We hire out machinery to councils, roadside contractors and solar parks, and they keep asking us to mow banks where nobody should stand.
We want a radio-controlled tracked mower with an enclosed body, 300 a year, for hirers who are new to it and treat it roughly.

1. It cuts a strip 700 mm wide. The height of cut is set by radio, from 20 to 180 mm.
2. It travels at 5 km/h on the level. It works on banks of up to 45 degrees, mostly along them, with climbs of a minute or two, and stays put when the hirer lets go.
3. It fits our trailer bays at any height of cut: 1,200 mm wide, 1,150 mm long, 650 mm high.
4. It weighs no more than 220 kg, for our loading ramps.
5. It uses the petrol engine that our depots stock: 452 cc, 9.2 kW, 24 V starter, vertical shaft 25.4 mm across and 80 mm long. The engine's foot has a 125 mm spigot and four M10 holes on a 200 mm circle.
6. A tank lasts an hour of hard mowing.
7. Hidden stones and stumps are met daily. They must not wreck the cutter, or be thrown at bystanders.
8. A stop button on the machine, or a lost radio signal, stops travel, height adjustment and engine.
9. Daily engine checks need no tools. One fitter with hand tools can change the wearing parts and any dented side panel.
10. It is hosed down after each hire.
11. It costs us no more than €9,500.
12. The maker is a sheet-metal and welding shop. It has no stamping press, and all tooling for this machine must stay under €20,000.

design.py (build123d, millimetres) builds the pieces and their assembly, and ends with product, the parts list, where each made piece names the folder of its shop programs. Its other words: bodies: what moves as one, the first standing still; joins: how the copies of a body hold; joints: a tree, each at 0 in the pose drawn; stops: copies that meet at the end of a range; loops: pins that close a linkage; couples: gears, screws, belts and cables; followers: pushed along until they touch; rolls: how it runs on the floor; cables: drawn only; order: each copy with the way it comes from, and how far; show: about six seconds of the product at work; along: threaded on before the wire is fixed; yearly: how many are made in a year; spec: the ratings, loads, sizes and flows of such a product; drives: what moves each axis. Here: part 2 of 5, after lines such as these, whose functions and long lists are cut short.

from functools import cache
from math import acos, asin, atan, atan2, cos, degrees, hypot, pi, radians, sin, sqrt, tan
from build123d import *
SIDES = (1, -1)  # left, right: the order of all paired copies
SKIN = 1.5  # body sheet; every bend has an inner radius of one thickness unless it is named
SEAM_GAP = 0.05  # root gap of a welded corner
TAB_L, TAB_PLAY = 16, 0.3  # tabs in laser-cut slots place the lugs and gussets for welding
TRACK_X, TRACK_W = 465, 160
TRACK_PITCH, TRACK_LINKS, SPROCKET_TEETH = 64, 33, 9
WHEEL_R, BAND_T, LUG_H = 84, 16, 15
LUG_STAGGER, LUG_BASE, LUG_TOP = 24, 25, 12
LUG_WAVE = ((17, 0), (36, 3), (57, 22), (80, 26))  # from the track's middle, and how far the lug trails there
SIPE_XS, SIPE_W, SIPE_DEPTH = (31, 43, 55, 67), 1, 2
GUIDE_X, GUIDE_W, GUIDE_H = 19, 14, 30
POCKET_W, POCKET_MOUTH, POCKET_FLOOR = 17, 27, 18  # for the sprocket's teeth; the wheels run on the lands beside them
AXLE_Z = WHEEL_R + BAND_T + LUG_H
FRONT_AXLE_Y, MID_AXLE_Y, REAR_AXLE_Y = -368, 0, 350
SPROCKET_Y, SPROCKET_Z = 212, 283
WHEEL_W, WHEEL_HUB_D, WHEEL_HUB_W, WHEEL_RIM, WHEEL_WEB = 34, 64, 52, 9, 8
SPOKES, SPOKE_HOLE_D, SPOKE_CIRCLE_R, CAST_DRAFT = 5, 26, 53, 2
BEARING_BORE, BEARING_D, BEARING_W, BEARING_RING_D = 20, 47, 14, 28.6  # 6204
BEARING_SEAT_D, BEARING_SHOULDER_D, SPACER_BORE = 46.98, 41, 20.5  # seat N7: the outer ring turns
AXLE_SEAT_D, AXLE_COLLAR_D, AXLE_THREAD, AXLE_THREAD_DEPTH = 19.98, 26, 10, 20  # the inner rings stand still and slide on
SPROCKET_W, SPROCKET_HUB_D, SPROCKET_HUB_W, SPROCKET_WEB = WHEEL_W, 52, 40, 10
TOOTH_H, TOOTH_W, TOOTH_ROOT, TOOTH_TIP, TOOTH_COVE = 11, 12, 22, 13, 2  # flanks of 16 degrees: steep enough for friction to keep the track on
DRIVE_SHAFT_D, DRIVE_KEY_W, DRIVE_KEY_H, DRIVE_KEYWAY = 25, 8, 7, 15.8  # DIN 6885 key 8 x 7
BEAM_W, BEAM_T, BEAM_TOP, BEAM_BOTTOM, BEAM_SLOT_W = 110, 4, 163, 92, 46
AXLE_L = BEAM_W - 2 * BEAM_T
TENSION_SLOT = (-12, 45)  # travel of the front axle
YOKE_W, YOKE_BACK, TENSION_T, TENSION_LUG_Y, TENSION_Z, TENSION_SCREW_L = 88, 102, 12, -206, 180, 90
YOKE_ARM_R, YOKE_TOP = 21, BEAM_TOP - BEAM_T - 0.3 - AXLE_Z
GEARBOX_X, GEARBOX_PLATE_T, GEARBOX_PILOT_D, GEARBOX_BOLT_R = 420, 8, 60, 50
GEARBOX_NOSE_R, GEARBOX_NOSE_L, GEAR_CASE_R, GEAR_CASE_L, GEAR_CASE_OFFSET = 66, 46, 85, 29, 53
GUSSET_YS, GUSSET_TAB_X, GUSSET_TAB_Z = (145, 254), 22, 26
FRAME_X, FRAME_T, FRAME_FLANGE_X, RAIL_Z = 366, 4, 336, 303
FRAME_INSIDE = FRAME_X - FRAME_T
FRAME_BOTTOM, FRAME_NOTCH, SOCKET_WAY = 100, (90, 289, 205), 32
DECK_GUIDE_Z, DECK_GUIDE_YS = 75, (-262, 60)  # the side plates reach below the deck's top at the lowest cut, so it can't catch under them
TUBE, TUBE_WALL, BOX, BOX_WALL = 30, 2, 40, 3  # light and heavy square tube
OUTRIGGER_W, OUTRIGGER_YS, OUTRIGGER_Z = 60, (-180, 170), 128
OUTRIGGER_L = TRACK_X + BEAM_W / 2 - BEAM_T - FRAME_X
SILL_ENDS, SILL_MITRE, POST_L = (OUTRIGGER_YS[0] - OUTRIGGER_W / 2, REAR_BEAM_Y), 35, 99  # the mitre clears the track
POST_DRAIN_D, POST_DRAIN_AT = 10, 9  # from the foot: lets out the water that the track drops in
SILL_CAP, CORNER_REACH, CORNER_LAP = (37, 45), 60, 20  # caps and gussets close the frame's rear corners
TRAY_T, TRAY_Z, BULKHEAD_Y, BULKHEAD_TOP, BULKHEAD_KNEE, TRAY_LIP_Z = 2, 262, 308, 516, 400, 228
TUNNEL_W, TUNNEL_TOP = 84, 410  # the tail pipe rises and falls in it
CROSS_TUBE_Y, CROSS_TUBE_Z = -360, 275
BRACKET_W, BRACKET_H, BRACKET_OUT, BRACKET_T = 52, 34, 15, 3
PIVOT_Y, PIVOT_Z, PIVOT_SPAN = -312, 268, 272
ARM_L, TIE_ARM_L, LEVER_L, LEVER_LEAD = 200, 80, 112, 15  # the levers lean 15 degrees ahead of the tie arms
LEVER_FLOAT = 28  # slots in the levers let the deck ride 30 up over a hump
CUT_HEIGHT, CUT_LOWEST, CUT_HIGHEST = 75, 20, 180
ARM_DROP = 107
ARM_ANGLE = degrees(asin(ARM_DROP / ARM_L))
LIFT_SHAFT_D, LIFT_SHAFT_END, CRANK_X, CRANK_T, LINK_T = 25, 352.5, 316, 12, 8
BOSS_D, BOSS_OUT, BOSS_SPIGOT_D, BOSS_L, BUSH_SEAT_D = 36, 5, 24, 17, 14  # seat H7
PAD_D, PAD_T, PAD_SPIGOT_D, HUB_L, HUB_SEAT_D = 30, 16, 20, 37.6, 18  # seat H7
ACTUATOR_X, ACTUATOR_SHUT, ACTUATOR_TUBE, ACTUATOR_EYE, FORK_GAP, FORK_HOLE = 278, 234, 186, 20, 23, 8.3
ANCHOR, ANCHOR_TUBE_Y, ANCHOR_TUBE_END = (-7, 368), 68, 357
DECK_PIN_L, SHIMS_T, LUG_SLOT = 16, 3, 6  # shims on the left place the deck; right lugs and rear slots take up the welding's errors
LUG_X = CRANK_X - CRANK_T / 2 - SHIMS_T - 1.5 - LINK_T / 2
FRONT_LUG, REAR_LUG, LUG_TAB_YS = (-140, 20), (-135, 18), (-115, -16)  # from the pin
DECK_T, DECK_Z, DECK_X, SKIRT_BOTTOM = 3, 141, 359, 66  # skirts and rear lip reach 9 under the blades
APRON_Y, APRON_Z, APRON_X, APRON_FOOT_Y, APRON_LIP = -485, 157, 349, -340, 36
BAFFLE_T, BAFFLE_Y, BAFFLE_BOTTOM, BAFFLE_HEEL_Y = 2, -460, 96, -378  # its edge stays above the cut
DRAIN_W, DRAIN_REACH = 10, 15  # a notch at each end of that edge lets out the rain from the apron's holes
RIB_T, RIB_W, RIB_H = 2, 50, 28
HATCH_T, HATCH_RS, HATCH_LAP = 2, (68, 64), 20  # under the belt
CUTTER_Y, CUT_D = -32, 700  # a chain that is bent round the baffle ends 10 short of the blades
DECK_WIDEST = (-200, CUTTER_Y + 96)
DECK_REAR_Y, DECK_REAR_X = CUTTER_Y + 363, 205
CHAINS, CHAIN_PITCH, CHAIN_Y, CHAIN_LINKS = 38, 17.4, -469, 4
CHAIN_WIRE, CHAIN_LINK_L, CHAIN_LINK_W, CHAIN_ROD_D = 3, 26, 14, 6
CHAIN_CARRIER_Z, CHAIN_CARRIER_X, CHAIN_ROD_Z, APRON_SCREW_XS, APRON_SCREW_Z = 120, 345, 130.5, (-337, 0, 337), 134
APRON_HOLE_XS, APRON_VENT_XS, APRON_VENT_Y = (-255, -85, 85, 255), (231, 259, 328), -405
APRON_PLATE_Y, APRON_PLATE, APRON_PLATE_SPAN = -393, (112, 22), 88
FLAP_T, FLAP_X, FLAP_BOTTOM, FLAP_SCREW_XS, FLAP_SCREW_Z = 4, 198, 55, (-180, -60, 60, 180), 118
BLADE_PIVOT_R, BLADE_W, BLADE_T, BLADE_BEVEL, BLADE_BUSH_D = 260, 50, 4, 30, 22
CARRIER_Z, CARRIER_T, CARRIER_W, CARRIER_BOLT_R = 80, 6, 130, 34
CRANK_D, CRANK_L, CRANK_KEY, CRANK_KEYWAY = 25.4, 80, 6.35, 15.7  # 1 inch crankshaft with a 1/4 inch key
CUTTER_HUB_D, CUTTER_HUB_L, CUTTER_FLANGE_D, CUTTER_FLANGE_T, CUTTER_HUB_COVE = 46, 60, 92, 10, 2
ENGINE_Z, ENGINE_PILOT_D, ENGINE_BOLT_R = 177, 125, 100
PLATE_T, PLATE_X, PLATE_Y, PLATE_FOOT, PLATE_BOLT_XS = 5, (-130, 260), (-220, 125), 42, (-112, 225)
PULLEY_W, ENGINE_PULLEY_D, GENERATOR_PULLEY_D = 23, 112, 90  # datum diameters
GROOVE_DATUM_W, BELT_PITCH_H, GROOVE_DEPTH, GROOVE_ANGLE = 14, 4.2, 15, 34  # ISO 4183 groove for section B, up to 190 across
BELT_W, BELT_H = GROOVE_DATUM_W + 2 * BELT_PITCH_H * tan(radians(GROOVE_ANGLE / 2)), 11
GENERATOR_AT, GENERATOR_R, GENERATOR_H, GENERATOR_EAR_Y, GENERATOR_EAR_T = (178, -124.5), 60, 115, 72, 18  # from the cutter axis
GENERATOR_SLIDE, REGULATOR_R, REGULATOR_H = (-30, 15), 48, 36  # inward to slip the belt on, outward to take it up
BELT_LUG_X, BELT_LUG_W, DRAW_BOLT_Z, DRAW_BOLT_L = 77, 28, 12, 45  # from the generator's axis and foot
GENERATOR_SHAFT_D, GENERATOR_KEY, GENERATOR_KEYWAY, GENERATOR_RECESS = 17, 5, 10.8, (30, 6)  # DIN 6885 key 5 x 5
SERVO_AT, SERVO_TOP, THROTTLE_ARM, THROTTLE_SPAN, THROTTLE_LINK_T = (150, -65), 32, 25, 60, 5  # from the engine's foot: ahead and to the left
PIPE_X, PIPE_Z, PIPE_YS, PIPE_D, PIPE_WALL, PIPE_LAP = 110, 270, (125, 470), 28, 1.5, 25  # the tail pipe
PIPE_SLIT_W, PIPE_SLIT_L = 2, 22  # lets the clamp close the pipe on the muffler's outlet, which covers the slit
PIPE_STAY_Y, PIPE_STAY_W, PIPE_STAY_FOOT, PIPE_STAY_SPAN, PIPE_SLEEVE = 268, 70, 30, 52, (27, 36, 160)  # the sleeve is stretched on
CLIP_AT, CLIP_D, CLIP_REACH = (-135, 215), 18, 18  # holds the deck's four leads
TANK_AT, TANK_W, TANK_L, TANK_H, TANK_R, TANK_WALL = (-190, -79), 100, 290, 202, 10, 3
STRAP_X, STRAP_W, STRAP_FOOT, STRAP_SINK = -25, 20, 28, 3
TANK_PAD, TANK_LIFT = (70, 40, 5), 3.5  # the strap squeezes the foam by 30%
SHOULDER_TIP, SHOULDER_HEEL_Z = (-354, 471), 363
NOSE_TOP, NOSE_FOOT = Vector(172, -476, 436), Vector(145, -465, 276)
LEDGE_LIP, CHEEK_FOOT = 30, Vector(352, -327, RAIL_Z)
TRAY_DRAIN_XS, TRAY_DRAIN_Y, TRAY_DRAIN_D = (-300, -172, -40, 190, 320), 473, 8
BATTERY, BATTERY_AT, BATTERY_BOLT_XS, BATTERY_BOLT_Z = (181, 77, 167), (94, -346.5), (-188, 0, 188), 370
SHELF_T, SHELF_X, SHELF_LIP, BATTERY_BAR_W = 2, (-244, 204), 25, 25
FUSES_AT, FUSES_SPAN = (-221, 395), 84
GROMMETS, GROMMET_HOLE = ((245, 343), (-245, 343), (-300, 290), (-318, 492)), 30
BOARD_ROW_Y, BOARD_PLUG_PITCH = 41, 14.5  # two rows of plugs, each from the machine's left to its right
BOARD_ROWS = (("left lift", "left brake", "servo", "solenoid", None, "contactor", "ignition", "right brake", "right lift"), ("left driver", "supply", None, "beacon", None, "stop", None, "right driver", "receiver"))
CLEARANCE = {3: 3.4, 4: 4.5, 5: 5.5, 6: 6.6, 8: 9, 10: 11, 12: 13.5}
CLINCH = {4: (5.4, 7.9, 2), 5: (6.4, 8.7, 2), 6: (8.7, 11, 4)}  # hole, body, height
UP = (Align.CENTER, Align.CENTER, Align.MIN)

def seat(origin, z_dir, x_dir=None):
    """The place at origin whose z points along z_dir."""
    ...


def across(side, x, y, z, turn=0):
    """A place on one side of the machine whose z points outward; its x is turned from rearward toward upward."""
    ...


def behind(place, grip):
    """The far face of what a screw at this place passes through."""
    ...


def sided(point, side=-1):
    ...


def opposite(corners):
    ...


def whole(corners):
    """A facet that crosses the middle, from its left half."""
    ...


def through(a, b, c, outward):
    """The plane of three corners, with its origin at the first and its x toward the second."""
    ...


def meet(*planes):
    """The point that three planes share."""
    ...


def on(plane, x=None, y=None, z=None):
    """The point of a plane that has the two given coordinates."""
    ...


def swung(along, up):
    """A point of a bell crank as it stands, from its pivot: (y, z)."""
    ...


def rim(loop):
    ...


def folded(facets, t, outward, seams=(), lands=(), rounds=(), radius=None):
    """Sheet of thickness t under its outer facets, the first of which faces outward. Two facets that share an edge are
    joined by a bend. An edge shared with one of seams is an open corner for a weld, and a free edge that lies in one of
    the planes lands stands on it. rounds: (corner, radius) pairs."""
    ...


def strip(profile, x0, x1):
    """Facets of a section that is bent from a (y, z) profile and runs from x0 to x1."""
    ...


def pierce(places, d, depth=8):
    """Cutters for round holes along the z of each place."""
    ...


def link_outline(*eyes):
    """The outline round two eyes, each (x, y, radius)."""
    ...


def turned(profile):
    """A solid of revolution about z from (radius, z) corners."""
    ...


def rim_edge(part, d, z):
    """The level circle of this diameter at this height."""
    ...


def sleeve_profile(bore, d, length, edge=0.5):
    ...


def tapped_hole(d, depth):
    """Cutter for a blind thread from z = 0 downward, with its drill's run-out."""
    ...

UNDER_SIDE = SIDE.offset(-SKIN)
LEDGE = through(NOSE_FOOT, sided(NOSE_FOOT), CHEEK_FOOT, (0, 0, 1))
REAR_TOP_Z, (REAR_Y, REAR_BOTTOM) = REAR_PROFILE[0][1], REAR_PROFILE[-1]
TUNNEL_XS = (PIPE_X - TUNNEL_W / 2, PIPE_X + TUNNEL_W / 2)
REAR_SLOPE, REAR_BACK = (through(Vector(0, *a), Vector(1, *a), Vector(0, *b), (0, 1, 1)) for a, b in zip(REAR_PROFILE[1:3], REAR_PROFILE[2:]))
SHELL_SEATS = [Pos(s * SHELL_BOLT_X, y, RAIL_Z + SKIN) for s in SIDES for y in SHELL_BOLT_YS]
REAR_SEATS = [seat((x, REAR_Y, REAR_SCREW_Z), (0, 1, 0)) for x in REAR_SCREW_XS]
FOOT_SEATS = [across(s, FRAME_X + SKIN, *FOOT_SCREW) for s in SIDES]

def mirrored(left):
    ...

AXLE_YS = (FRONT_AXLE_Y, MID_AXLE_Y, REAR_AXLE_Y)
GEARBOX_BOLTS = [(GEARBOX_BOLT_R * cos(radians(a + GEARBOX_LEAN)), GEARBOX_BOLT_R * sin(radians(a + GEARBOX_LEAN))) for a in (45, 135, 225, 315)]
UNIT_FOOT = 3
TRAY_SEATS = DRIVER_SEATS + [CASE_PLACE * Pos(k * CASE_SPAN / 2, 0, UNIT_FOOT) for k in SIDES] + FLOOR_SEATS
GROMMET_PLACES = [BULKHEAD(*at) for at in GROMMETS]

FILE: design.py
BOARD_PLUGS = {name: ((k - 4) * BOARD_PLUG_PITCH, side * BOARD_ROW_Y) for side, row in zip((-1, 1), BOARD_ROWS) for k, name in enumerate(row) if name}
SHELF_Z, (BATTERY_FRONT, BATTERY_REAR) = CROSS_TUBE_Z + TUBE / 2, (BATTERY_AT[1] - k * BATTERY[1] / 2 for k in SIDES)
BATTERY_SEATS = [seat((x, BATTERY_REAR + DECK_T, BATTERY_BOLT_Z), (0, 1, 0)) for x in BATTERY_BOLT_XS]
FUSES_PLACE = seat((FUSES_AT[0], BATTERY_FRONT, FUSES_AT[1]), (0, 1, 0), (-1, 0, 0))
FUSES_SEATS = [FUSES_PLACE * Pos(0, k * FUSES_SPAN / 2, UNIT_FOOT) for k in SIDES]


@cache
def make_left_side_plate():
    under_ledge = LEDGE.offset(-SKIN)
    nose, rear, (notch0, notch1, notch_z) = NOSE_FOOT.Y + 4, REAR_Y - SKIN - 0.5, FRAME_NOTCH
    rail = [(FRAME_X, y, RAIL_Z) for y in (CHEEK_FOOT.Y + 18, rear)]
    lower = [(FRAME_X, y, z) for y, z in ((rear, 183), (448, 183), (425, 138), (325, 138), (295, FRAME_BOTTOM), *((y, DECK_GUIDE_Z) for y in DECK_GUIDE_YS[::-1]), (-425, 246), (nose, 246))]
    upper = [on(under_ledge, x=FRAME_X, y=y) for y in (nose, CHEEK_FOOT.Y + 2)]
    web = [*rail, *lower, *upper, (FRAME_X, CHEEK_FOOT.Y + 4, RAIL_Z)]
    with BuildPart() as plate:
        add(folded([web, [*rail, *((FRAME_FLANGE_X, y, z) for _, y, z in rail[::-1])]], FRAME_T, (1, 0, 0), rounds=[(p, 10) for p in lower[1:8]]))
        with BuildSketch(Plane.YZ.offset(FRAME_X)) as notch:  # the gearmotor's way
            with Locations(((notch0 + notch1) / 2, notch_z + 100)):
                RectangleRounded(notch1 - notch0, 200, 20)
        extrude(amount=-40, mode=Mode.SUBTRACT)
        with Locations((FRAME_FLANGE_X - 1, notch1 - 1, RAIL_Z - 3 * FRAME_T)):  # the flange ends there
            Box(40, rear, 20, align=Align.MIN, mode=Mode.SUBTRACT)
        with BuildSketch(Plane.YZ.offset(FRAME_X)):  # a socket's way to the middle axle's bolt
            with Locations((MID_AXLE_Y, DECK_GUIDE_Z)):
                SlotCenterToCenter(2 * (AXLE_Z - DECK_GUIDE_Z), SOCKET_WAY, rotation=90)
        extrude(amount=-FRAME_T, mode=Mode.SUBTRACT)
        add(pierce([across(1, FRAME_X, PIVOT_Y, PIVOT_Z)], BOSS_SPIGOT_D + 0.3), mode=Mode.SUBTRACT)
        add(pierce([across(1, FRAME_X, PIVOT_Y + PIVOT_SPAN, PIVOT_Z)], PAD_SPIGOT_D + 0.3), mode=Mode.SUBTRACT)
        add(pierce(SHELL_SEATS[:2] + FOOT_SEATS[:1], CLINCH[6][0]), mode=Mode.SUBTRACT)
    return plate.part


def make_right_side_plate():
    return mirrored(make_left_side_plate())


def box_tube(w, h, wall, length):
    with BuildPart() as tube:
        with BuildSketch(Plane.YZ):
            RectangleRounded(w, h, 2 * wall)
            RectangleRounded(w - 2 * wall, h - 2 * wall, wall, mode=Mode.SUBTRACT)
        extrude(amount=length / 2, both=True)
    return tube.part


def make_cross_tube():
    return box_tube(TUBE, TUBE, TUBE_WALL, 2 * FRAME_INSIDE)


def make_rear_beam():
    return box_tube(BOX, BOX, BOX_WALL, 2 * FRAME_INSIDE)


def make_sill():
    length = SILL_ENDS[1] - SILL_ENDS[0]
    with BuildPart() as sill:
        with Locations((BOX / 2, 0, 0)):
            add(box_tube(BOX, BOX, BOX_WALL, length + BOX))
        split(bisect_by=Plane((length / 2, 0, 0), z_dir=(cos(radians(SILL_MITRE)), 0, sin(radians(SILL_MITRE)))), keep=Keep.BOTTOM)
    return sill.part


def make_sill_cap():
    """Covers half of each wall of the mitre, and keeps the sill's end square under its twist"""
    with BuildPart() as cap:
        with BuildSketch():
            RectangleRounded(*SILL_CAP, 5)
        extrude(amount=BOX_WALL)
    return cap.part


def make_corner_gusset():
    """Laps under the rear beam and meets the side plate opposite the sill; it braces the frame in a turn"""
    with BuildPart() as gusset:
        with BuildSketch():
            Polygon((0, 6), (6, 0), (6, -CORNER_LAP), (CORNER_REACH, -CORNER_LAP), (CORNER_REACH, 0), (5, CORNER_REACH), (0, CORNER_REACH), align=None)
        extrude(amount=FRAME_T / 2, both=True)
    return gusset.part


def make_post():
    """One stands on each sill and stiffens the side plate; a second lies on the plate's flange and carries an actuator."""
    with BuildPart() as post:
        add(box_tube(BOX, BOX, BOX_WALL, POST_L))
        with Locations(Plane.XY.offset(BOX / 2)), Locations((POST_DRAIN_AT - POST_L / 2, 0)):
            Hole(POST_DRAIN_D / 2, 2 * BOX_WALL)
    return post.part


def make_outrigger():
    return box_tube(OUTRIGGER_W, BOX, BOX_WALL, OUTRIGGER_L)


@cache
def make_left_track_beam():
    """The outriggers pass through its inner flange and are welded to both."""
    half, front, rear = BEAM_W / 2, FRONT_AXLE_Y - 8, REAR_AXLE_Y + 8
    top = [(half, front, BEAM_TOP), (half, rear, BEAM_TOP)]
    ends = [(half, y, z) for y, z in ((rear, BEAM_TOP - 12), (rear + 22, AXLE_Z + 14), (rear + 22, BEAM_BOTTOM), (front - 30, BEAM_BOTTOM), (front - 30, AXLE_Z + 14), (front, BEAM_TOP - 12))]
    flange = [*top, *ends]
    with BuildPart() as beam:
        add(folded([whole(top), flange, opposite(flange)], BEAM_T, (0, 0, 1), rounds=[(p, 20) for p in whole(ends[1:5])]))
        with BuildSketch(Plane.XY.offset(BEAM_TOP)):
            for y, length in zip(AXLE_YS, (300, 160, 166)):
                with Locations((0, y)):
                    RectangleRounded(BEAM_SLOT_W, length, 6)
            with Locations(*[(GEARBOX_X + GEARBOX_PLATE_T + GUSSET_TAB_X - TRACK_X, y) for y in GUSSET_YS]):
                Rectangle(TAB_L + TAB_PLAY, LINK_T + TAB_PLAY)
        extrude(amount=-BEAM_T, mode=Mode.SUBTRACT)
        with BuildSketch(Plane.YZ):
            with Locations((MID_AXLE_Y, AXLE_Z), (REAR_AXLE_Y, AXLE_Z)):
                Circle(CLEARANCE[AXLE_THREAD] / 2)
            with Locations((FRONT_AXLE_Y + sum(TENSION_SLOT) / 2, AXLE_Z)):
                SlotCenterToCenter(TENSION_SLOT[1] - TENSION_SLOT[0], CLEARANCE[AXLE_THREAD])
        extrude(amount=half, both=True, mode=Mode.SUBTRACT)
        with BuildSketch(Plane.YZ):
            with Locations(*[(y, OUTRIGGER_Z) for y in OUTRIGGER_YS]):
                RectangleRounded(OUTRIGGER_W + 0.6, BOX + 0.6, 2 * BOX_WALL)
        extrude(amount=-half, mode=Mode.SUBTRACT)
    return beam.part


def make_right_track_beam():
    return mirrored(make_left_track_beam())


def make_gearbox_plate():
    foot = BEAM_TOP - SPROCKET_Z
    with BuildPart() as plate:
        with BuildSketch(Plane.YZ):
            Circle(GEARBOX_NOSE_R + 2)
            Polygon((-GEARBOX_NOSE_R - 2, 0), (-90, foot), (GEARBOX_NOSE_R + 2, foot), (GEARBOX_NOSE_R + 2, 0), align=None)
            Circle(GEARBOX_PILOT_D / 2 + 0.2, mode=Mode.SUBTRACT)
            with Locations(*GEARBOX_BOLTS):
                Circle(CLEARANCE[8] / 2, mode=Mode.SUBTRACT)
            with Locations(*[(y - SPROCKET_Y, foot + GUSSET_TAB_Z) for y in GUSSET_YS]):
                Rectangle(LINK_T + TAB_PLAY, TAB_L + TAB_PLAY, mode=Mode.SUBTRACT)
        extrude(amount=GEARBOX_PLATE_T / 2, both=True)
    return plate.part


def make_gusset():
    with BuildPart() as gusset:
        with BuildSketch(Plane.XZ):
            Polygon((6, 0), (40, 0), (40, 5), (5, 45), (0, 45), (0, 6), align=None)
            with Locations((GUSSET_TAB_X, -BEAM_T / 2)):
                Rectangle(TAB_L, BEAM_T)
            with Locations((-GEARBOX_PLATE_T / 2, GUSSET_TAB_Z)):
                Rectangle(GEARBOX_PLATE_T, TAB_L)
        extrude(amount=LINK_T / 2, both=True)
    return gusset.part


def make_flange_gusset():
    """Under the side plate's flange, where an actuator pulls"""
    reach = FRAME_INSIDE - FRAME_FLANGE_X
    with BuildPart() as gusset:
        with BuildSketch(Plane.XZ):
            Polygon((6, 0), (reach, 0), (reach, -5), (5, -48), (0, -48), (0, -6), align=None)
        extrude(amount=LINK_T / 2, both=True)
    return gusset.part


def make_tension_lug():
    with BuildPart() as lug:
        with BuildSketch(Plane.XZ):
            Circle(17)
            Polygon((-17, 0), (-17, BEAM_TOP - TENSION_Z), (17, BEAM_TOP - TENSION_Z), (17, 0), align=None)
            Circle(6, mode=Mode.SUBTRACT)  # M12
        extrude(amount=TENSION_T / 2, both=True)
    return lug.part


def make_side_bracket():
    half = BRACKET_W / 2
    with BuildPart() as bracket:
        legs = strip([(-half, 0), (-half, BRACKET_OUT), (half, BRACKET_OUT), (half, 0)], -BRACKET_H / 2, BRACKET_H / 2)
        add(folded([legs[1], legs[0], legs[2]], BRACKET_T, (0, 0, 1)))
        Hole(4.5)
    return bracket.part


def make_rear_tray():
    """A bulkhead up to the cover that keeps the engine's heat and chaff off the electrics, and a floor on each side of the tunnel"""
    profile = [(BULKHEAD_Y, TRAY_Z), (REAR_Y - SKIN - TRAY_T, TRAY_Z), (REAR_Y - SKIN - TRAY_T, TRAY_LIP_Z)]
    edge = [on(UNDER_SIDE.offset(-SKIN - 2), y=BULKHEAD_Y, z=BULKHEAD_TOP), *(Vector(FRAME_INSIDE, BULKHEAD_Y, z) for z in (BULKHEAD_KNEE, TRAY_Z))]
    arch = [(TUNNEL_XS[k], BULKHEAD_Y, z) for k, z in ((1, TRAY_Z), (1, TUNNEL_TOP), (0, TUNNEL_TOP), (0, TRAY_Z))]
    floors = strip(profile, -FRAME_INSIDE, TUNNEL_XS[0]) + strip(profile, TUNNEL_XS[1], FRAME_INSIDE)
    with BuildPart() as tray:
        add(folded([[*edge, *arch, *opposite(edge[::-1])], *floors], TRAY_T, (0, -1, 0), rounds=[(p, 5) for p in whole(edge[:1])]))
        add(pierce(TRAY_SEATS, CLINCH[5][0]), mode=Mode.SUBTRACT)
        add(pierce(REAR_SEATS, CLINCH[6][0]), mode=Mode.SUBTRACT)
        add(pierce(GROMMET_PLACES, GROMMET_HOLE), mode=Mode.SUBTRACT)
        add(pierce([Pos(x, TRAY_DRAIN_Y, TRAY_Z) for x in TRAY_DRAIN_XS], TRAY_DRAIN_D), mode=Mode.SUBTRACT)
    return tray.part


@cache
def make_left_tunnel_half():
    """With its mate it walls the tail pipe off from the electrics; the tunnel is open below and behind"""
    x, end = TUNNEL_XS[1] - SEAM_GAP, REAR_BACK.offset(-SKIN - 1)
    ridge = [on(end, x=x, z=TUNNEL_TOP - SEAM_GAP), Vector(x, BULKHEAD_Y, TUNNEL_TOP - SEAM_GAP)]
    knee = on(end, x=x, z=SHOULDER_HEEL_Z)
    with BuildPart() as half:
        add(folded([[*ridge, (x, BULKHEAD_Y, TRAY_Z), (x, knee.Y, TRAY_Z), knee], [*ridge, *(Vector(PIPE_X, p.Y, p.Z) for p in ridge[::-1])]], SKIN, (1, 0, 0)))
    return half.part


def make_right_tunnel_half():
    with BuildPart() as half:
        add(mirror(make_left_tunnel_half(), Plane.YZ.offset(PIPE_X), mode=Mode.PRIVATE))
    return half.part


def make_battery_shelf():
    """A channel on the cross tube; the batteries slide in from behind, under its lip"""
    front, top = BATTERY_FRONT - SHELF_T, SHELF_Z + BATTERY[2] + 2 * SHELF_T + 0.5
    floor, wall, lip = strip([(BATTERY_REAR, SHELF_Z), (front, SHELF_Z), (front, top), (front + SHELF_LIP, top)], *SHELF_X)
    with BuildPart() as shelf:
        add(folded([wall, floor, lip], SHELF_T, (0, -1, 0), rounds=[(p, 6) for p in floor[:2] + lip[2:]]))
        add(pierce([behind(p, DECK_T + BATTERY[1]) for p in BATTERY_SEATS], CLINCH[6][0]), mode=Mode.SUBTRACT)
        add(pierce(FUSES_SEATS, CLINCH[5][0]), mode=Mode.SUBTRACT)
    return shelf.part


BOSS_END, BUSH_SEAT_R = BOSS_OUT - BOSS_L, BUSH_SEAT_D / 2
BOSS_PROFILE = [(BUSH_SEAT_R + 0.5, BOSS_END), (BOSS_SPIGOT_D / 2 - 0.5, BOSS_END), (BOSS_SPIGOT_D / 2, BOSS_END + 0.5), (BOSS_SPIGOT_D / 2, 0), (BOSS_D / 2, 0),
                (BOSS_D / 2, BOSS_OUT - 1), (BOSS_D / 2 - 1, BOSS_OUT), (BUSH_SEAT_R + 0.5, BOSS_OUT), (BUSH_SEAT_R, BOSS_OUT - 0.5), (BUSH_SEAT_R, BOSS_END + 0.5)]


def make_pivot_boss():
    with BuildPart() as boss:
        add(turned(BOSS_PROFILE))
    return boss.part


PAD_PROFILE = [(PAD_SPIGOT_D / 2 - 0.5, -FRAME_T), (PAD_SPIGOT_D / 2, 0.5 - FRAME_T), (PAD_SPIGOT_D / 2, 0), (PAD_D / 2, 0), (PAD_D / 2, PAD_T - 0.5), (PAD_D / 2 - 0.5, PAD_T)]


def make_pivot_pad():
    with BuildPart() as pad:
        add(turned([(0, -FRAME_T), *PAD_PROFILE, (0, PAD_T)]))
        Hole(6)  # M12
    return pad.part


def make_anchor_fork():
    """Half of the fork that holds an actuator's rear eye"""
    front, top = ANCHOR_TUBE_Y - BOX / 2 - ANCHOR[0], RAIL_Z + BOX - ANCHOR[1]
    with BuildPart() as fork:
        with BuildSketch(Plane.YZ):
            Circle(13)
            Polygon((-10, -8), (front - 12, top - BOX + 6), (front, top - BOX + 6), (front, top), (front + BOX - 6, top), (front + BOX - 6, top + 8), (5, 12), align=None)
            Circle(FORK_HOLE / 2, mode=Mode.SUBTRACT)
        extrude(amount=LINK_T / 2, both=True)
    return fork.part


# Running gear

PITCH_R = TRACK_PITCH * SPROCKET_TEETH / (2 * pi)
TRACK_CENTRES = [Vector(0, SPROCKET_Y, SPROCKET_Z), Vector(0, FRONT_AXLE_Y, AXLE_Z), Vector(0, REAR_AXLE_Y, AXLE_Z)]
TRACK_RUNS = [(a, b, atan2((b - a).Z, (b - a).Y) - pi / 2) for a, b in rim(TRACK_CENTRES)]
TRACK_STEP = (sum((b - a).length for a, b, _ in TRACK_RUNS) + 2 * pi * PITCH_R) / TRACK_LINKS
TRACK_PHASE = 12  # from the sprocket forward to the first bar
SPROCKET_TURN = degrees(TRACK_RUNS[0][2] + (TRACK_PHASE - TRACK_PITCH / 2) / PITCH_R)


def on_track(s):
    """The point on the wheels' centres, and the outward and forward directions, s along the track's pitch line."""
    s %= TRACK_STEP * TRACK_LINKS
    for (a, b, angle), (_, _, following) in rim(TRACK_RUNS):
        straight, wrap = (b - a).length, (following - angle) % (2 * pi) * PITCH_R
        if s <= straight + wrap:
            angle += max(0, s - straight) / PITCH_R
            return a + (b - a) * min(1, s / straight), Vector(0, cos(angle), sin(angle)), Vector(0, -sin(angle), cos(angle))
        s -= straight + wrap


def track_section(s, x, r0, w0, r1, w1):
    centre, out, ahead = on_track(s)
    return Wire.make_polygon([centre + Vector(x, 0, 0) + out * r + ahead * (w / 2) for r, w in ((r0, -w0), (r0, w0), (r1, w1), (r1, -w1))])


def track_block(s, r, x0, x1, length):
    centre, out, ahead = on_track(s)
    return Wire.make_polygon([centre + Vector(x, 0, 0) + out * r + ahead * (k * length / 2) for x, k in ((x0, -1), (x1, -1), (x1, 1), (x0, 1))])


def lug_trail(x):
    """How far a lug trails, x from the track's middle."""
    return next(a + (b - a) * (x - x0) / (x1 - x0) for (x0, a), (x1, b) in zip(LUG_WAVE, LUG_WAVE[1:]) if x <= x1)


def make_track():
    tread, loft = WHEEL_R + BAND_T, lambda *wires: Solid.make_loft(wires, ruled=True)
    lugs, pockets = [], []
    for k in range(TRACK_LINKS):
        bar, gap = TRACK_PHASE + k * TRACK_STEP, TRACK_PHASE + (k + 0.5) * TRACK_STEP
        for side, lag in ((1, 0), (-1, LUG_STAGGER)):
            lug = loft(*[track_section(bar - lag - trail + 8, side * min(x, TRACK_W / 2 - 0.3), tread - 2, LUG_BASE + 2, tread + LUG_H - 0.1, LUG_TOP) for x, trail in LUG_WAVE])
            sipes = [loft(*(track_block(bar - lag - lug_trail(x) + 8, tread + LUG_H + r, side * x, side * (x + SIPE_W), LUG_BASE) for r in (-SIPE_DEPTH, 1))) for x in SIPE_XS]
            lugs.append(lug.cut(*sipes))
            lugs.append(loft(track_block(bar, WHEEL_R + 1, side * GUIDE_X, side * (GUIDE_X + GUIDE_W), 24), track_block(bar, WHEEL_R - GUIDE_H, side * (GUIDE_X + 2), side * (GUIDE_X + GUIDE_W / 2), 9)))
        pockets.append(loft(*(track_block(gap, r, -POCKET_W / 2, POCKET_W / 2, length) for r, length in ((WHEEL_R - 3, POCKET_MOUTH), (WHEEL_R + TOOTH_H + 0.5, POCKET_FLOOR)))))
        pockets.append(loft(track_block(gap, tread - 2.5, -11, 11, 34), track_block(gap, tread + 1, -11.5, 11.5, 36)))
    centres = Wire.make_polygon([(c.Y, c.Z) for c in TRACK_CENTRES])
    with BuildPart() as track:
        with BuildSketch(Plane.YZ):
            add(Face(centres.offset_2d(tread)))
            add(Face(centres.offset_2d(WHEEL_R)), mode=Mode.SUBTRACT)
        extrude(amount=TRACK_W / 2, both=True)
        add(pockets, mode=Mode.SUBTRACT, clean=False)
        add(track.part.fuse(*lugs), mode=Mode.REPLACE, clean=False)
    return track.part


def spoked(hub_d, hub_w, web, rim_r, rim_w):
    """A cast wheel body about z, drafted from its middle plane."""
    lean, inner = tan(radians(CAST_DRAFT)), WHEEL_R - WHEEL_RIM
    half = [(hub_d / 2 - lean * (hub_w - web) / 2, hub_w / 2), (hub_d / 2, web / 2), (inner, web / 2), (inner + lean * (rim_w - web) / 2, rim_w / 2), (rim_r(rim_w / 2), rim_w / 2)]
    ridge = [(rim_r(0), 0)] * (rim_r(0) != rim_r(1))
    with BuildPart() as body:
        with BuildSketch(Plane.XZ) as section:
            Polygon((0, hub_w / 2), (0, -hub_w / 2), *[(r, -z) for r, z in half], *ridge, *half[::-1], align=None)
            fillet([v for v in section.vertices() if abs(abs(v.Y) - web / 2) < 1e-6], 3)
        revolve(axis=Axis.Z)
        window = SPOKE_HOLE_D / 2
        with PolarLocations(SPOKE_CIRCLE_R, SPOKES):
            add(turned([(0, -web), (window + lean * web, -web), (window, 0), (window + lean * web, web), (0, web)]), mode=Mode.SUBTRACT)
    return body.part


WHEEL_BORE = [(BEARING_SEAT_D / 2 + 0.8, WHEEL_HUB_W / 2), (BEARING_SEAT_D / 2, WHEEL_HUB_W / 2 - 0.8), (BEARING_SEAT_D / 2, WHEEL_HUB_W / 2 - BEARING_W), (BEARING_SHOULDER_D / 2, WHEEL_HUB_W / 2 - BEARING_W)]


def make_wheel():
    with BuildPart() as wheel:
        add(spoked(WHEEL_HUB_D, WHEEL_HUB_W, WHEEL_WEB, lambda z: WHEEL_R, WHEEL_W))
        add(turned([(0, WHEEL_HUB_W / 2), *WHEEL_BORE, *[(r, -z) for r, z in WHEEL_BORE[::-1]], (0, -WHEEL_HUB_W / 2)]), mode=Mode.SUBTRACT)
    return wheel.part


def sprocket_blank(hub_w):
    lean = tan(radians(CAST_DRAFT))
    tooth = lambda z, less: Wire.make_polygon([(r - less * (r > WHEEL_R), k * (w / 2 - less), z) for r, w, k in ((WHEEL_R - 5, TOOTH_ROOT, -1), (WHEEL_R + TOOTH_H, TOOTH_TIP, -1), (WHEEL_R + TOOTH_H, TOOTH_TIP, 1), (WHEEL_R - 5, TOOTH_ROOT, 1))])
    with BuildPart() as blank:
        add(spoked(SPROCKET_HUB_D, hub_w, SPROCKET_WEB, lambda z: WHEEL_R - lean * z, SPROCKET_W))
        with PolarLocations(0, SPROCKET_TEETH):
            add(Solid.make_loft([tooth(z, lean * abs(z)) for z in (-TOOTH_W / 2, 0, TOOTH_W / 2)], ruled=True))
        fillet([e for e in blank.edges() if abs(hypot((e @ 0.5).X, (e @ 0.5).Y) - WHEEL_R) < 1 and abs((e @ 0.5).Z) < TOOTH_W / 2 + 0.1 and e.length < TOOTH_ROOT], TOOTH_COVE)
    return blank.part


def keyed_bore(d, length, key, reach):
    """Cutter for a chamfered bore from z = 0 to length, with its keyway along x."""
    bore = turned([(0, 0), (d / 2 + 0.5, 0), (d / 2, 0.5), (d / 2, length - 0.5), (d / 2 + 0.5, length), (0, length)])
    return bore.fuse(Solid.make_box(reach, key, length, Plane((0, -key / 2, 0)))).clean()


def make_sprocket():
    with BuildPart() as sprocket:
        add(sprocket_blank(SPROCKET_HUB_W))
        with Locations((0, 0, -SPROCKET_HUB_W / 2)):
            add(keyed_bore(DRIVE_SHAFT_D, SPROCKET_HUB_W, DRIVE_KEY_W, DRIVE_KEYWAY), mode=Mode.SUBTRACT)
    return sprocket.part


AXLE_COLLAR_L = (AXLE_L - WHEEL_HUB_W) / 2
AXLE_PROFILE = [(AXLE_COLLAR_D / 2 - 0.5, 0), (AXLE_COLLAR_D / 2, 0.5), (AXLE_COLLAR_D / 2, AXLE_COLLAR_L), (AXLE_SEAT_D / 2, AXLE_COLLAR_L), (AXLE_SEAT_D / 2, AXLE_L - 1), (AXLE_SEAT_D / 2 - 1, AXLE_L)]
SPACER_L = WHEEL_HUB_W - 2 * BEARING_W


def make_axle():
    with BuildPart() as axle:
        add(turned([(0, 0), *AXLE_PROFILE, (0, AXLE_L)]))
        with Locations(Pos(0, 0, AXLE_L), Rot(180, 0, 0)):
            add(tapped_hole(AXLE_THREAD, AXLE_THREAD_DEPTH), mode=Mode.SUBTRACT)
    return axle.part


def sleeve(bore, d, length, edge=0.5):
    with BuildPart() as part:
        add(turned(sleeve_profile(bore, d, length, edge)))
    return part.part


def make_bearing_spacer():
    return sleeve(SPACER_BORE, AXLE_COLLAR_D, SPACER_L)


def make_axle_sleeve():
    return sleeve(SPACER_BORE, AXLE_COLLAR_D, AXLE_COLLAR_L)


def make_yoke_back():
    """Behind the front wheel; its tongue rises through the beam to the tension screw."""
    half, tongue = YOKE_W / 2, TENSION_Z + 10 - AXLE_Z
    corners = [(half, -YOKE_ARM_R), (half, YOKE_TOP), (15, YOKE_TOP), (15, tongue)]
    with BuildPart() as back:
        with BuildSketch(Plane.XZ.offset(-YOKE_BACK)) as outline:
            Polygon(*corners, *((-x, z) for x, z in corners[::-1]), align=None)
            fillet([v for v in outline.vertices() if abs(v.X) < 16], 3)
        extrude(amount=TENSION_T)
    return back.part


def make_yoke_arm():
    root = YOKE_BACK - TENSION_T
    with BuildPart() as arm:
        with BuildSketch(Plane.YZ):
            Circle(YOKE_ARM_R)
            Polygon((0, -YOKE_ARM_R), (root, -YOKE_ARM_R), (root, YOKE_TOP), (root - 25, YOKE_TOP), (-4, YOKE_ARM_R - 0.5), align=None)
            Circle(AXLE_COLLAR_D / 2 + 0.25, mode=Mode.SUBTRACT)
        extrude(amount=BEAM_T / 2, both=True)
    return arm.part

# Lift, but for the bosses on the sides

PIN_Y, PIN_Z = PIVOT_Y + swung(ARM_L, 0)[0], PIVOT_Z - ARM_DROP
TIE_Y, TIE_Z = PIVOT_Y + swung(0, TIE_ARM_L)[0], PIVOT_Z + swung(0, TIE_ARM_L)[1]
LEVER_Y, LEVER_Z = PIVOT_Y + LEVER_L * sin(radians(ARM_ANGLE - LEVER_LEAD)), PIVOT_Z + LEVER_L * cos(radians(ARM_ANGLE - LEVER_LEAD))
ACTUATOR_WAY = Vector(0, LEVER_Y - ANCHOR[0], LEVER_Z - ANCHOR[1])
ACTUATOR_OUT = ACTUATOR_WAY.length - ACTUATOR_SHUT
FORK_XS = [s * ACTUATOR_X + k * (FORK_GAP + LINK_T) / 2 for s in SIDES for k in SIDES]
LIFT_THREAD_DEPTH = 22


def actuator_travel(cut_height):
    """How far the rods move from where they stand, for this height of cut."""
    a = asin((ARM_DROP + CUT_HEIGHT - cut_height) / ARM_L) - radians(LEVER_LEAD)
    return hypot(PIVOT_Y + LEVER_L * sin(a) - ANCHOR[0], PIVOT_Z + LEVER_L * cos(a) - ANCHOR[1]) - ACTUATOR_WAY.length


def make_lift_shaft():
    with BuildPart() as shaft:
        Cylinder(LIFT_SHAFT_D / 2, 2 * LIFT_SHAFT_END)
        with Locations(Pos(0, 0, LIFT_SHAFT_END), Location((0, 0, -LIFT_SHAFT_END), (180, 0, 0))):
            add(tapped_hole(10, LIFT_THREAD_DEPTH), mode=Mode.SUBTRACT)
    return shaft.part


def make_bell_crank():
    with BuildPart() as crank:
        with BuildSketch(Plane.YZ):
            add(link_outline((0, 0, 19), (ARM_L, 0, 15)))
            add(link_outline((0, 0, 19), (0, TIE_ARM_L, 14)))
            Circle(LIFT_SHAFT_D / 2 + 0.15, mode=Mode.SUBTRACT)
            with Locations((ARM_L, 0), (0, TIE_ARM_L)):
                Circle(4, mode=Mode.SUBTRACT)  # M8
        extrude(amount=CRANK_T / 2, both=True)
    return crank.part


def make_lift_lever():
    """The deck's weight holds the front end of its slot against the actuator's pin."""
    with BuildPart() as lever:
        with BuildSketch(Plane.YZ):
            for x in (0, LEVER_FLOAT):
                add(link_outline((0, 0, 19), (x, LEVER_L, 14)))
            with Locations((LEVER_FLOAT / 2, LEVER_L)):
                Rectangle(LEVER_FLOAT, 28)
                SlotCenterToCenter(LEVER_FLOAT, FORK_HOLE, mode=Mode.SUBTRACT)
            Circle(LIFT_SHAFT_D / 2 + 0.15, mode=Mode.SUBTRACT)
        extrude(amount=LINK_T / 2, both=True)
    return lever.part


def make_crank_hub():
    return sleeve(HUB_SEAT_D, LIFT_SHAFT_D, HUB_L)


def make_tie_rod():
    with BuildPart() as rod:
        with BuildSketch(Plane.YZ):
            SlotCenterToCenter(PIVOT_SPAN, 24)
            with GridLocations(PIVOT_SPAN, 0, 2, 1):
                Circle(6, mode=Mode.SUBTRACT)  # H7 for the bushes
        extrude(amount=LINK_T / 2, both=True)
    return rod.part


def deck_lug(foot0, foot1, eye):
    """A lug with its eye at the origin that stands on the deck from foot0 to foot1."""
    foot = DECK_Z - PIN_Z
    with BuildPart() as lug:
        with BuildSketch(Plane.YZ) as outline:
            Polygon((foot0, foot), (foot1, foot), (foot1, 15), (-70, 15), (foot0, foot + 12), align=None)
            fillet([v for v in outline.vertices() if v.Y > 14], 12)
            with Locations(*[(y, foot - DECK_T / 2) for y in LUG_TAB_YS]):
                Rectangle(TAB_L, DECK_T)
            add(eye, mode=Mode.SUBTRACT)
        extrude(amount=LINK_T / 2, both=True)
    return lug.part


def make_front_lug():
    return deck_lug(*FRONT_LUG, Circle(6))  # H7 for the bush


def make_rear_lug():
    return deck_lug(*REAR_LUG, SlotCenterToCenter(LUG_SLOT, 10.2))


# Deck and cutter

DECK_EDGE = [Vector(APRON_X, APRON_Y, APRON_Z), Vector(DECK_X, DECK_WIDEST[0], DECK_Z), Vector(DECK_X, DECK_WIDEST[1], DECK_Z), Vector(DECK_REAR_X, DECK_REAR_Y, DECK_Z)]
CHEEK_PLANE = through(DECK_EDGE[0], DECK_EDGE[1], DECK_EDGE[0] + Vector(0, 0, 1), (1, 0, 0))
APRON_FOOT = on(CHEEK_PLANE, y=APRON_FOOT_Y, z=DECK_Z)
APRON = through(DECK_EDGE[0], sided(DECK_EDGE[0]), APRON_FOOT, (0, 0, 1))
APRON_SEATS = [seat((x, APRON_Y, APRON_SCREW_Z), (0, -1, 0)) for x in APRON_SCREW_XS]
CHAIN_XS = [(k - (CHAINS - 1) / 2) * CHAIN_PITCH for k in range(CHAINS)]
CHAIN_ROD_L = 2 * (APRON_X - DECK_T)
APRON_PLATE_PLACE = seat(on(APRON, x=0, y=APRON_PLATE_Y), APRON.z_dir, (1, 0, 0))
APRON_PLATE_SEATS = [APRON_PLATE_PLACE * Pos(k * APRON_PLATE_SPAN / 2, 0, SKIN) for k in SIDES]
FLAP_SEATS = [seat((x, DECK_REAR_Y + FLAP_T + DECK_T, FLAP_SCREW_Z), (0, 1, 0)) for x in FLAP_SCREW_XS]
ENGINE_PLACE = Pos(0, CUTTER_Y, ENGINE_Z)
GENERATOR_TURN = degrees(atan2(GENERATOR_AT[1], GENERATOR_AT[0]))
GENERATOR_PLACE = ENGINE_PLACE * Location(GENERATOR_AT, GENERATOR_TURN)
ENGINE_BOLTS = PolarLocations(ENGINE_BOLT_R, 4, 45).local_locations
GENERATOR_EARS = [(0, k * GENERATOR_EAR_Y) for k in SIDES]
PLATE_BOLT_YS = [y + k * (PLATE_FOOT - 16) for y, k in zip(PLATE_Y, (-1, 1))]
PLATE_BOLTS = [(x, y) for x in PLATE_BOLT_XS for y in PLATE_BOLT_YS]
PLATE_SEATS = [Pos(x, CUTTER_Y + y, DECK_Z + PLATE_T) for x, y in PLATE_BOLTS]
PIPE_PLACE = seat((PIPE_X, PIPE_YS[0], PIPE_Z), (0, 1, 0), (-1, 0, 0))
PIPE_STAY_PLACE = Pos(PIPE_X, PIPE_STAY_Y, DECK_Z)
PIPE_STAY_SEATS = [PIPE_STAY_PLACE * Pos(k * PIPE_STAY_SPAN / 2, 9 - PIPE_STAY_FOOT, DECK_T) for k in SIDES]
TANK_PLACE = Pos(*TANK_AT, DECK_Z + TANK_LIFT)
STRAP_SEATS = [Pos(TANK_AT[0] + STRAP_X, TANK_AT[1] + k * (TANK_L / 2 + STRAP_FOOT - 9), DECK_Z + 2) for k in SIDES]
BELT_SPAN = hypot(*GENERATOR_AT)
HATCH_PLACE = Location((0, CUTTER_Y, DECK_Z - DECK_T - HATCH_T), GENERATOR_TURN)
HATCH_HOLES = [(BELT_SPAN / 2, k * (sum(HATCH_RS) + HATCH_LAP) / 2) for k in SIDES]
HATCH_HOLES += [(x + (r + HATCH_LAP / 2) * cos(radians(a)), k * (r + HATCH_LAP / 2) * sin(radians(a))) for x, r, a in zip((0, BELT_SPAN), HATCH_RS, (140, 35)) for k in SIDES]
HATCH_SEATS = [behind(HATCH_PLACE * Pos(x, y), 0) for x, y in HATCH_HOLES]
CLIP_PLACE = Location((*CLIP_AT, DECK_Z), 180)
CLIP_SEAT = CLIP_PLACE * Pos(CLIP_REACH, 0, 1.8)
ENGINE_FRONT = Rot(0, 0, -90)
SERVO_PLACE = ENGINE_PLACE * ENGINE_FRONT * Pos(*SERVO_AT, SERVO_TOP)
SERVO_HOLES = [(x, y - 10) for x in (-5, 5) for y in (-24, 24)]
THROTTLE_Z = SERVO_TOP + 16  # top of horn and throttle lever


def hatch_outline(lap):
    return link_outline((0, 0, HATCH_RS[0] + lap), (BELT_SPAN, 0, HATCH_RS[1] + lap))


def make_deck_top():
    front, rear = DECK_EDGE[0], DECK_EDGE[3]
    lips = [whole([p, Vector(p.X, p.Y, z)]) for p, z in ((front, APRON_Z - APRON_LIP), (rear, SKIRT_BOTTOM))]
    with BuildPart() as top:
        add(folded([whole([APRON_FOOT, *DECK_EDGE[1:]]), whole([front, APRON_FOOT]), *lips], DECK_T, (0, 0, 1), rounds=[(p, 4) for lip in lips for p in lip[1:3]]))
        with BuildSketch(Plane(HATCH_PLACE)):
            add(hatch_outline(0))
        extrude(amount=HATCH_T + DECK_T, mode=Mode.SUBTRACT)
        with BuildSketch(Plane.XY.offset(DECK_Z)):
            with Locations(*[(s * LUG_X, PIN_Y + span + y) for s in SIDES for span in (0, PIVOT_SPAN) for y in LUG_TAB_YS]):
                Rectangle(LINK_T + TAB_PLAY, TAB_L + TAB_PLAY)
        extrude(amount=-DECK_T, mode=Mode.SUBTRACT)
        add(pierce(PLATE_SEATS, CLEARANCE[10], 10), mode=Mode.SUBTRACT)
        add(pierce(STRAP_SEATS + FLAP_SEATS + HATCH_SEATS + PIPE_STAY_SEATS, CLINCH[6][0], 12), mode=Mode.SUBTRACT)
        add(pierce([CLIP_SEAT, *APRON_PLATE_SEATS], CLINCH[5][0]), mode=Mode.SUBTRACT)
        add(pierce([seat(on(APRON, x=s * x, y=APRON_VENT_Y), APRON.z_dir) for s in SIDES for x in APRON_VENT_XS], 5), mode=Mode.SUBTRACT)
        add(pierce(APRON_SEATS, CLEARANCE[4]), mode=Mode.SUBTRACT)
        add(pierce([seat((x, APRON_Y, APRON_SCREW_Z - 4), (0, -1, 0)) for x in APRON_HOLE_XS], 3.5), mode=Mode.SUBTRACT)
    return top.part


@cache
def make_left_skirt():
    under, top, front = APRON.offset(-DECK_T), DECK_Z - DECK_T, APRON_Y + DECK_T + 0.2
    at = lambda p, z: Vector(p.X, p.Y, z)
    slope = lambda y: meet(CHEEK_PLANE, under, Plane.XZ.offset(-y)) - Vector(0, 0, 0.05)
    _, a, b, end = DECK_EDGE
    end = end + (b - end).normalized() * 6
    chin = on(CHEEK_PLANE, y=front, z=SKIRT_BOTTOM)
    cheek = [at(a, top), on(CHEEK_PLANE, y=APRON_FOOT_Y - 1, z=top), slope(front + 4), at(chin, slope(front).Z - 4), chin, at(a, SKIRT_BOTTOM)]
    wall = lambda p, q: [at(p, top), at(q, top), at(q, SKIRT_BOTTOM), at(p, SKIRT_BOTTOM)]
    with BuildPart() as skirt:
        add(folded([wall(a, b), cheek, wall(b, end)], DECK_T, (1, 0, 0), rounds=[(chin, 18), (at(end, SKIRT_BOTTOM), 10)]))
    return skirt.part


def make_right_skirt():
    return mirrored(make_left_skirt())


def between_skirts(plane, profile, reach):
    """Facets of a section whose (y, z) profile runs across the deck, to where each corner's y + reach meets the skirt in this plane."""
    corners = [Vector(on(plane.offset(-DECK_T), y=y + more, z=0).X - SEAM_GAP, y, z) for (y, z), more in zip(profile, reach)]
    return [whole(pair) for pair in zip(corners, corners[1:])]


def make_baffle():
    """Welded to the apron along both edges, it makes a closed beam that takes the tracks' push; growth springs up behind it"""
    under = Plane(APRON.offset(-DECK_T).origin, z_dir=-APRON.z_dir)
    top, heel = ((y, on(under, x=0, y=y).Z) for y in (BAFFLE_Y, BAFFLE_HEEL_Y))
    (crest, edge, *_), (_, tail, *_) = between_skirts(CHEEK_PLANE, [top, (BAFFLE_Y, BAFFLE_BOTTOM - BAFFLE_T * 2), heel], (0, 0, -2 * BAFFLE_T))
    legs = []
    for end in (crest, tail):
        notch = edge + (end - edge).normalized() * DRAIN_REACH
        legs.append(whole([end, notch, *(Vector(edge.X - DRAIN_W, p.Y, p.Z) for p in (notch, edge))]))
    with BuildPart() as baffle:
        add(folded(legs, BAFFLE_T, (0, -1, 0), lands=[under]))
    return baffle.part


def deck_rib(plane, y, reach):
    """A channel under the deck, from skirt to skirt, beneath a foot of the engine plate"""
    top = DECK_Z - DECK_T
    profile = [(CUTTER_Y + y + k * RIB_W / 2, z) for k, z in ((-1, top), (-1, top - RIB_H), (1, top - RIB_H), (1, top))]
    front, web, rear = between_skirts(plane, profile, reach)
    with BuildPart() as rib:
        add(folded([web, front, rear], RIB_T, (0, 0, -1)))
    return rib.part


def make_front_rib():
    return deck_rib(CHEEK_PLANE, PLATE_BOLT_YS[0], (0, 0, -2 * RIB_T, -2 * RIB_T))


def make_rear_rib():
    return deck_rib(through(*DECK_EDGE[2:], DECK_EDGE[2] + Vector(0, 0, 1), (1, 0, 0)), PLATE_BOLT_YS[1], (2 * RIB_T, 2 * RIB_T, 0, 0))


def make_apron_plate():
    with BuildPart() as plate:
        with BuildSketch():
            RectangleRounded(*APRON_PLATE, 5)
            with GridLocations(APRON_PLATE_SPAN, 0, 2, 1):
                Circle(CLEARANCE[5] / 2, mode=Mode.SUBTRACT)
        extrude(amount=SKIN)
    return plate.part


def make_belt_hatch():
    """Comes off after the cutter, and lays open the belt and both pulleys"""
    with BuildPart() as hatch:
        with BuildSketch():
            add(hatch_outline(HATCH_LAP))
            Circle(CUTTER_HUB_D / 2 + 4, mode=Mode.SUBTRACT)
            with Locations(*HATCH_HOLES):
                Circle(CLEARANCE[6] / 2, mode=Mode.SUBTRACT)
        extrude(amount=HATCH_T)
    return hatch.part


def make_chain_carrier():
    """An angle behind the apron's lip: its ears hold the rod, and its comb spaces the chains"""
    y, x, z, reach = APRON_Y + DECK_T, CHAIN_CARRIER_X, CHAIN_CARRIER_Z, CHAIN_LINK_W / 2
    root = [Vector(x - 2, CHAIN_Y + k * reach, z) for k in (-1, 1)]
    ear = [*root, *(p + Vector(0, 0, 17) for p in root[::-1])]
    floor = whole([(x - 8, y, z), (x - 8, root[0].Y, z), *root])
    web = whole([floor[0], (x - 8, y, z + 6), (x, y, z + 6), (x, y, APRON_SCREW_Z + 10)])
    with BuildPart() as carrier:
        add(folded([floor, web, ear, opposite(ear)], 2, (0, 0, -1), rounds=[(p, 4) for p in whole(ear[2:])]))
        with BuildSketch(Plane.XY.offset(z)):
            with Locations(*[(x, CHAIN_Y + reach) for x in CHAIN_XS]):
                SlotOverall(2 * CHAIN_LINK_W + 1, CHAIN_WIRE + 1.5, rotation=90)
        extrude(amount=2, mode=Mode.SUBTRACT)
        add(pierce(APRON_SEATS, CLINCH[4][0], 6), mode=Mode.SUBTRACT)
        add(pierce([across(s, x - 3, CHAIN_Y, CHAIN_ROD_Z) for s in SIDES], CHAIN_ROD_D + 0.3, 2), mode=Mode.SUBTRACT)
    return carrier.part


def make_chain_rod():
    with BuildPart() as rod:
        Cylinder(CHAIN_ROD_D / 2, CHAIN_ROD_L)
    return rod.part


def flap_piece(below, above, t):
    with BuildPart() as flap:
        with BuildSketch(Plane.XZ):
            with Locations((0, (above - below) / 2)):
                RectangleRounded(2 * FLAP_X, above + below, 4)
            with Locations(*[(x, 0) for x in FLAP_SCREW_XS]):
                Circle(CLEARANCE[6] / 2, mode=Mode.SUBTRACT)
        extrude(amount=-t)
    return flap.part


def make_rear_flap():
    return flap_piece(FLAP_SCREW_Z - FLAP_BOTTOM, 14, FLAP_T)


def make_flap_strip():
    return flap_piece(11, 11, DECK_T)


def make_engine_plate():
    """A hat section under engine and generator; the belt runs inside it"""
    (y0, y1), low, slide = PLATE_Y, DECK_Z + PLATE_T - ENGINE_Z, GENERATOR_SLIDE[1] - GENERATOR_SLIDE[0]
    facets = strip([(y0 - PLATE_FOOT, low), (y0, low), (y0, 0), (y1, 0), (y1, low), (y1 + PLATE_FOOT, low)], *PLATE_X)
    with BuildPart() as plate:
        add(folded([facets[k] for k in (2, 1, 3, 0, 4)], PLATE_T, (0, 0, 1), rounds=[((x, y, low), 10) for x in PLATE_X for y in (y0 - PLATE_FOOT, y1 + PLATE_FOOT)]))
        with BuildSketch():
            Circle(ENGINE_PILOT_D / 2 + 0.2)
            with Locations(*ENGINE_BOLTS):
                Circle(CLEARANCE[10] / 2)
            with Locations(Location(GENERATOR_AT, GENERATOR_TURN)):
                with Locations((sum(GENERATOR_SLIDE) / 2, 0)):
                    SlotCenterToCenter(slide, 34)
                    with Locations(*GENERATOR_EARS):
                        RectangleRounded(slide + CLEARANCE[10], CLEARANCE[10], 0.5)
                with Locations((BELT_LUG_X + LINK_T / 2, 0)):
                    Rectangle(LINK_T + TAB_PLAY, TAB_L + TAB_PLAY)
            with Locations(*PLATE_BOLTS):
                Circle(CLEARANCE[10] / 2)
        extrude(amount=low - PLATE_T, mode=Mode.SUBTRACT)
    return plate.part


def make_belt_lug():
    """The bolt that draws the generator outward bears on it"""
    with BuildPart() as lug:
        with BuildSketch(Plane.YZ) as outline:
            Rectangle(BELT_LUG_W, 2 * DRAW_BOLT_Z + 2, align=(Align.CENTER, Align.MIN))
            fillet(outline.vertices().group_by(Axis.Y)[-1], 8)
            Rectangle(TAB_L, PLATE_T, align=(Align.CENTER, Align.MAX))
            with Locations((0, DRAW_BOLT_Z)):
                Circle(CLEARANCE[8] / 2, mode=Mode.SUBTRACT)
        extrude(amount=LINK_T)
    return lug.part


def make_tail_pipe():
    """Leads the exhaust over the deck and out through the rear door, clear of grass and tank"""
    with BuildPart() as pipe:
        Cylinder(PIPE_D / 2, PIPE_YS[1] - PIPE_YS[0], align=UP)
        Hole(PIPE_D / 2 - PIPE_WALL)
        Box(2 * PIPE_D, PIPE_SLIT_W, PIPE_SLIT_L, align=UP, mode=Mode.SUBTRACT)
    return pipe.part


def make_pipe_stay():
    half, eye, rise = PIPE_STAY_W / 2, PIPE_D / 2 + 8, PIPE_Z - DECK_Z
    post = whole([(half, 0, 0), (half, 0, 20), (eye, 0, rise + eye)])
    foot = whole([(half, 0, 0), (half, -PIPE_STAY_FOOT, 0)])
    with BuildPart() as stay:
        add(folded([post, foot], DECK_T, (0, 1, 0), rounds=[*((p, 15) for p in post[2:4]), *((p, 6) for p in foot[1:3])]))
        add(pierce([seat((0, 0, rise), (0, 1, 0))], PIPE_D + 0.3), mode=Mode.SUBTRACT)
        add(pierce([PIPE_STAY_PLACE.inverse() * p for p in PIPE_STAY_SEATS], CLEARANCE[6]), mode=Mode.SUBTRACT)
    return stay.part


def make_servo_bracket():
    legs = strip([(-48, -SERVO_TOP), (-48, 0), (28, 0), (28, -SERVO_TOP)], -17, 17)
    with BuildPart() as bracket:
        add(folded([legs[1], legs[0], legs[2]], DECK_T, (0, 0, 1)))
        with BuildSketch():
            with Locations((0, -10)):
                RectangleRounded(21, 41, 1)
            with Locations(*SERVO_HOLES):
                Circle(1.5)  # M3
        extrude(amount=-DECK_T, mode=Mode.SUBTRACT)
    return bracket.part


def make_throttle_link():
    with BuildPart() as link:
        with BuildSketch():
            SlotCenterToCenter(THROTTLE_SPAN, 14, rotation=90)
            with GridLocations(0, THROTTLE_SPAN, 1, 2):
                Circle(2.1, mode=Mode.SUBTRACT)
        extrude(amount=THROTTLE_LINK_T)
    return link.part


def pulley_profile(pitch_d):
    r, mid = pitch_d / 2 + BELT_PITCH_H, PULLEY_W / 2
    mouth, floor = BELT_W / 2, BELT_W / 2 - GROOVE_DEPTH * tan(radians(GROOVE_ANGLE / 2))
    return [(r - 0.5, 0), (r, 0.5), (r, mid - mouth), (r - GROOVE_DEPTH, mid - floor), (r - GROOVE_DEPTH, mid + floor), (r, mid + mouth), (r, PULLEY_W - 0.5), (r - 0.5, PULLEY_W)]


def pulley(pitch_d, bore, key, keyway):
    with BuildPart() as wheel:
        add(turned([(0, 0), *pulley_profile(pitch_d), (0, PULLEY_W)]))
        add(keyed_bore(bore, PULLEY_W, key, keyway), mode=Mode.SUBTRACT)
    return wheel.part


def make_engine_pulley():
    return pulley(ENGINE_PULLEY_D, CRANK_D, CRANK_KEY, CRANK_KEYWAY)


def make_generator_pulley():
    with BuildPart() as wheel:
        add(pulley(GENERATOR_PULLEY_D, GENERATOR_SHAFT_D, GENERATOR_KEY, GENERATOR_KEYWAY))
        Cylinder(GENERATOR_RECESS[0] / 2, GENERATOR_RECESS[1], align=UP, mode=Mode.SUBTRACT)
    return wheel.part


CUTTER_HUB_PROFILE = [(CUTTER_FLANGE_D / 2 - 0.5, 0), (CUTTER_FLANGE_D / 2, 0.5), (CUTTER_FLANGE_D / 2, CUTTER_FLANGE_T - 0.5), (CUTTER_FLANGE_D / 2 - 0.5, CUTTER_FLANGE_T),
                      (CUTTER_HUB_D / 2, CUTTER_FLANGE_T), (CUTTER_HUB_D / 2, CUTTER_HUB_L - 1), (CUTTER_HUB_D / 2 - 1, CUTTER_HUB_L)]
CARRIER_BOLTS = [(0, k * CARRIER_BOLT_R) for k in SIDES]


def make_cutter_hub():
    with BuildPart() as hub:
        add(turned([(0, 0), *CUTTER_HUB_PROFILE, (0, CUTTER_HUB_L)]))
        fillet(rim_edge(hub, CUTTER_HUB_D, CUTTER_FLANGE_T), CUTTER_HUB_COVE)
        add(keyed_bore(CRANK_D, CUTTER_HUB_L, CRANK_KEY, CRANK_KEYWAY), mode=Mode.SUBTRACT)
        with Locations(*CARRIER_BOLTS):
            Hole(5)  # M10
    return hub.part


def make_blade_carrier():
    with BuildPart() as carrier:
        with BuildSketch():
            for k in SIDES:
                add(link_outline((0, 0, CARRIER_W / 2), (k * BLADE_PIVOT_R, 0, 28)))
            Circle(CLEARANCE[12] / 2, mode=Mode.SUBTRACT)
            with Locations(*CARRIER_BOLTS, *[(k * BLADE_PIVOT_R, 0) for k in SIDES]):
                Circle(5.25, mode=Mode.SUBTRACT)
        extrude(amount=CARRIER_T)
    return carrier.part


BLADE_TIP, WING_W, WING_ANGLE = CUT_D / 2 - BLADE_PIVOT_R, 24, 25


def blade_blank():
    """Pivot at the origin, cutting edge at -y, and a lift wing turned up behind the tip. The tip is an arc about the pivot,
    so a blade that swings never passes the cutting circle."""
    half, reach, rise = BLADE_W / 2, WING_W * cos(radians(WING_ANGLE)), WING_W * sin(radians(WING_ANGLE))
    root = [(x, half - 8, 0) for x in (40, BLADE_TIP - 10)]
    flat = [(-half, -half, 0), (-half, half, 0), (26, half, 0), (30, half - 14, 0), (40, half - 14, 0), *root, (root[1][0], half - 14, 0), (BLADE_TIP + 1, half - 14, 0), (BLADE_TIP + 1, -half, 0)]
    wing = [*root, *((x, y + reach, rise) for x, y, _ in root[::-1])]
    with BuildPart() as blank:
        add(folded([flat, wing], BLADE_T, (0, 0, -1), rounds=[(flat[0], 15), (flat[1], 15), (flat[3], 2), (flat[4], 2), (flat[7], 2)], radius=3 * BLADE_T))
        Cylinder(BLADE_TIP, BLADE_W, mode=Mode.INTERSECT)
        Hole(BLADE_BUSH_D / 2 + 0.15)
    return blank.part
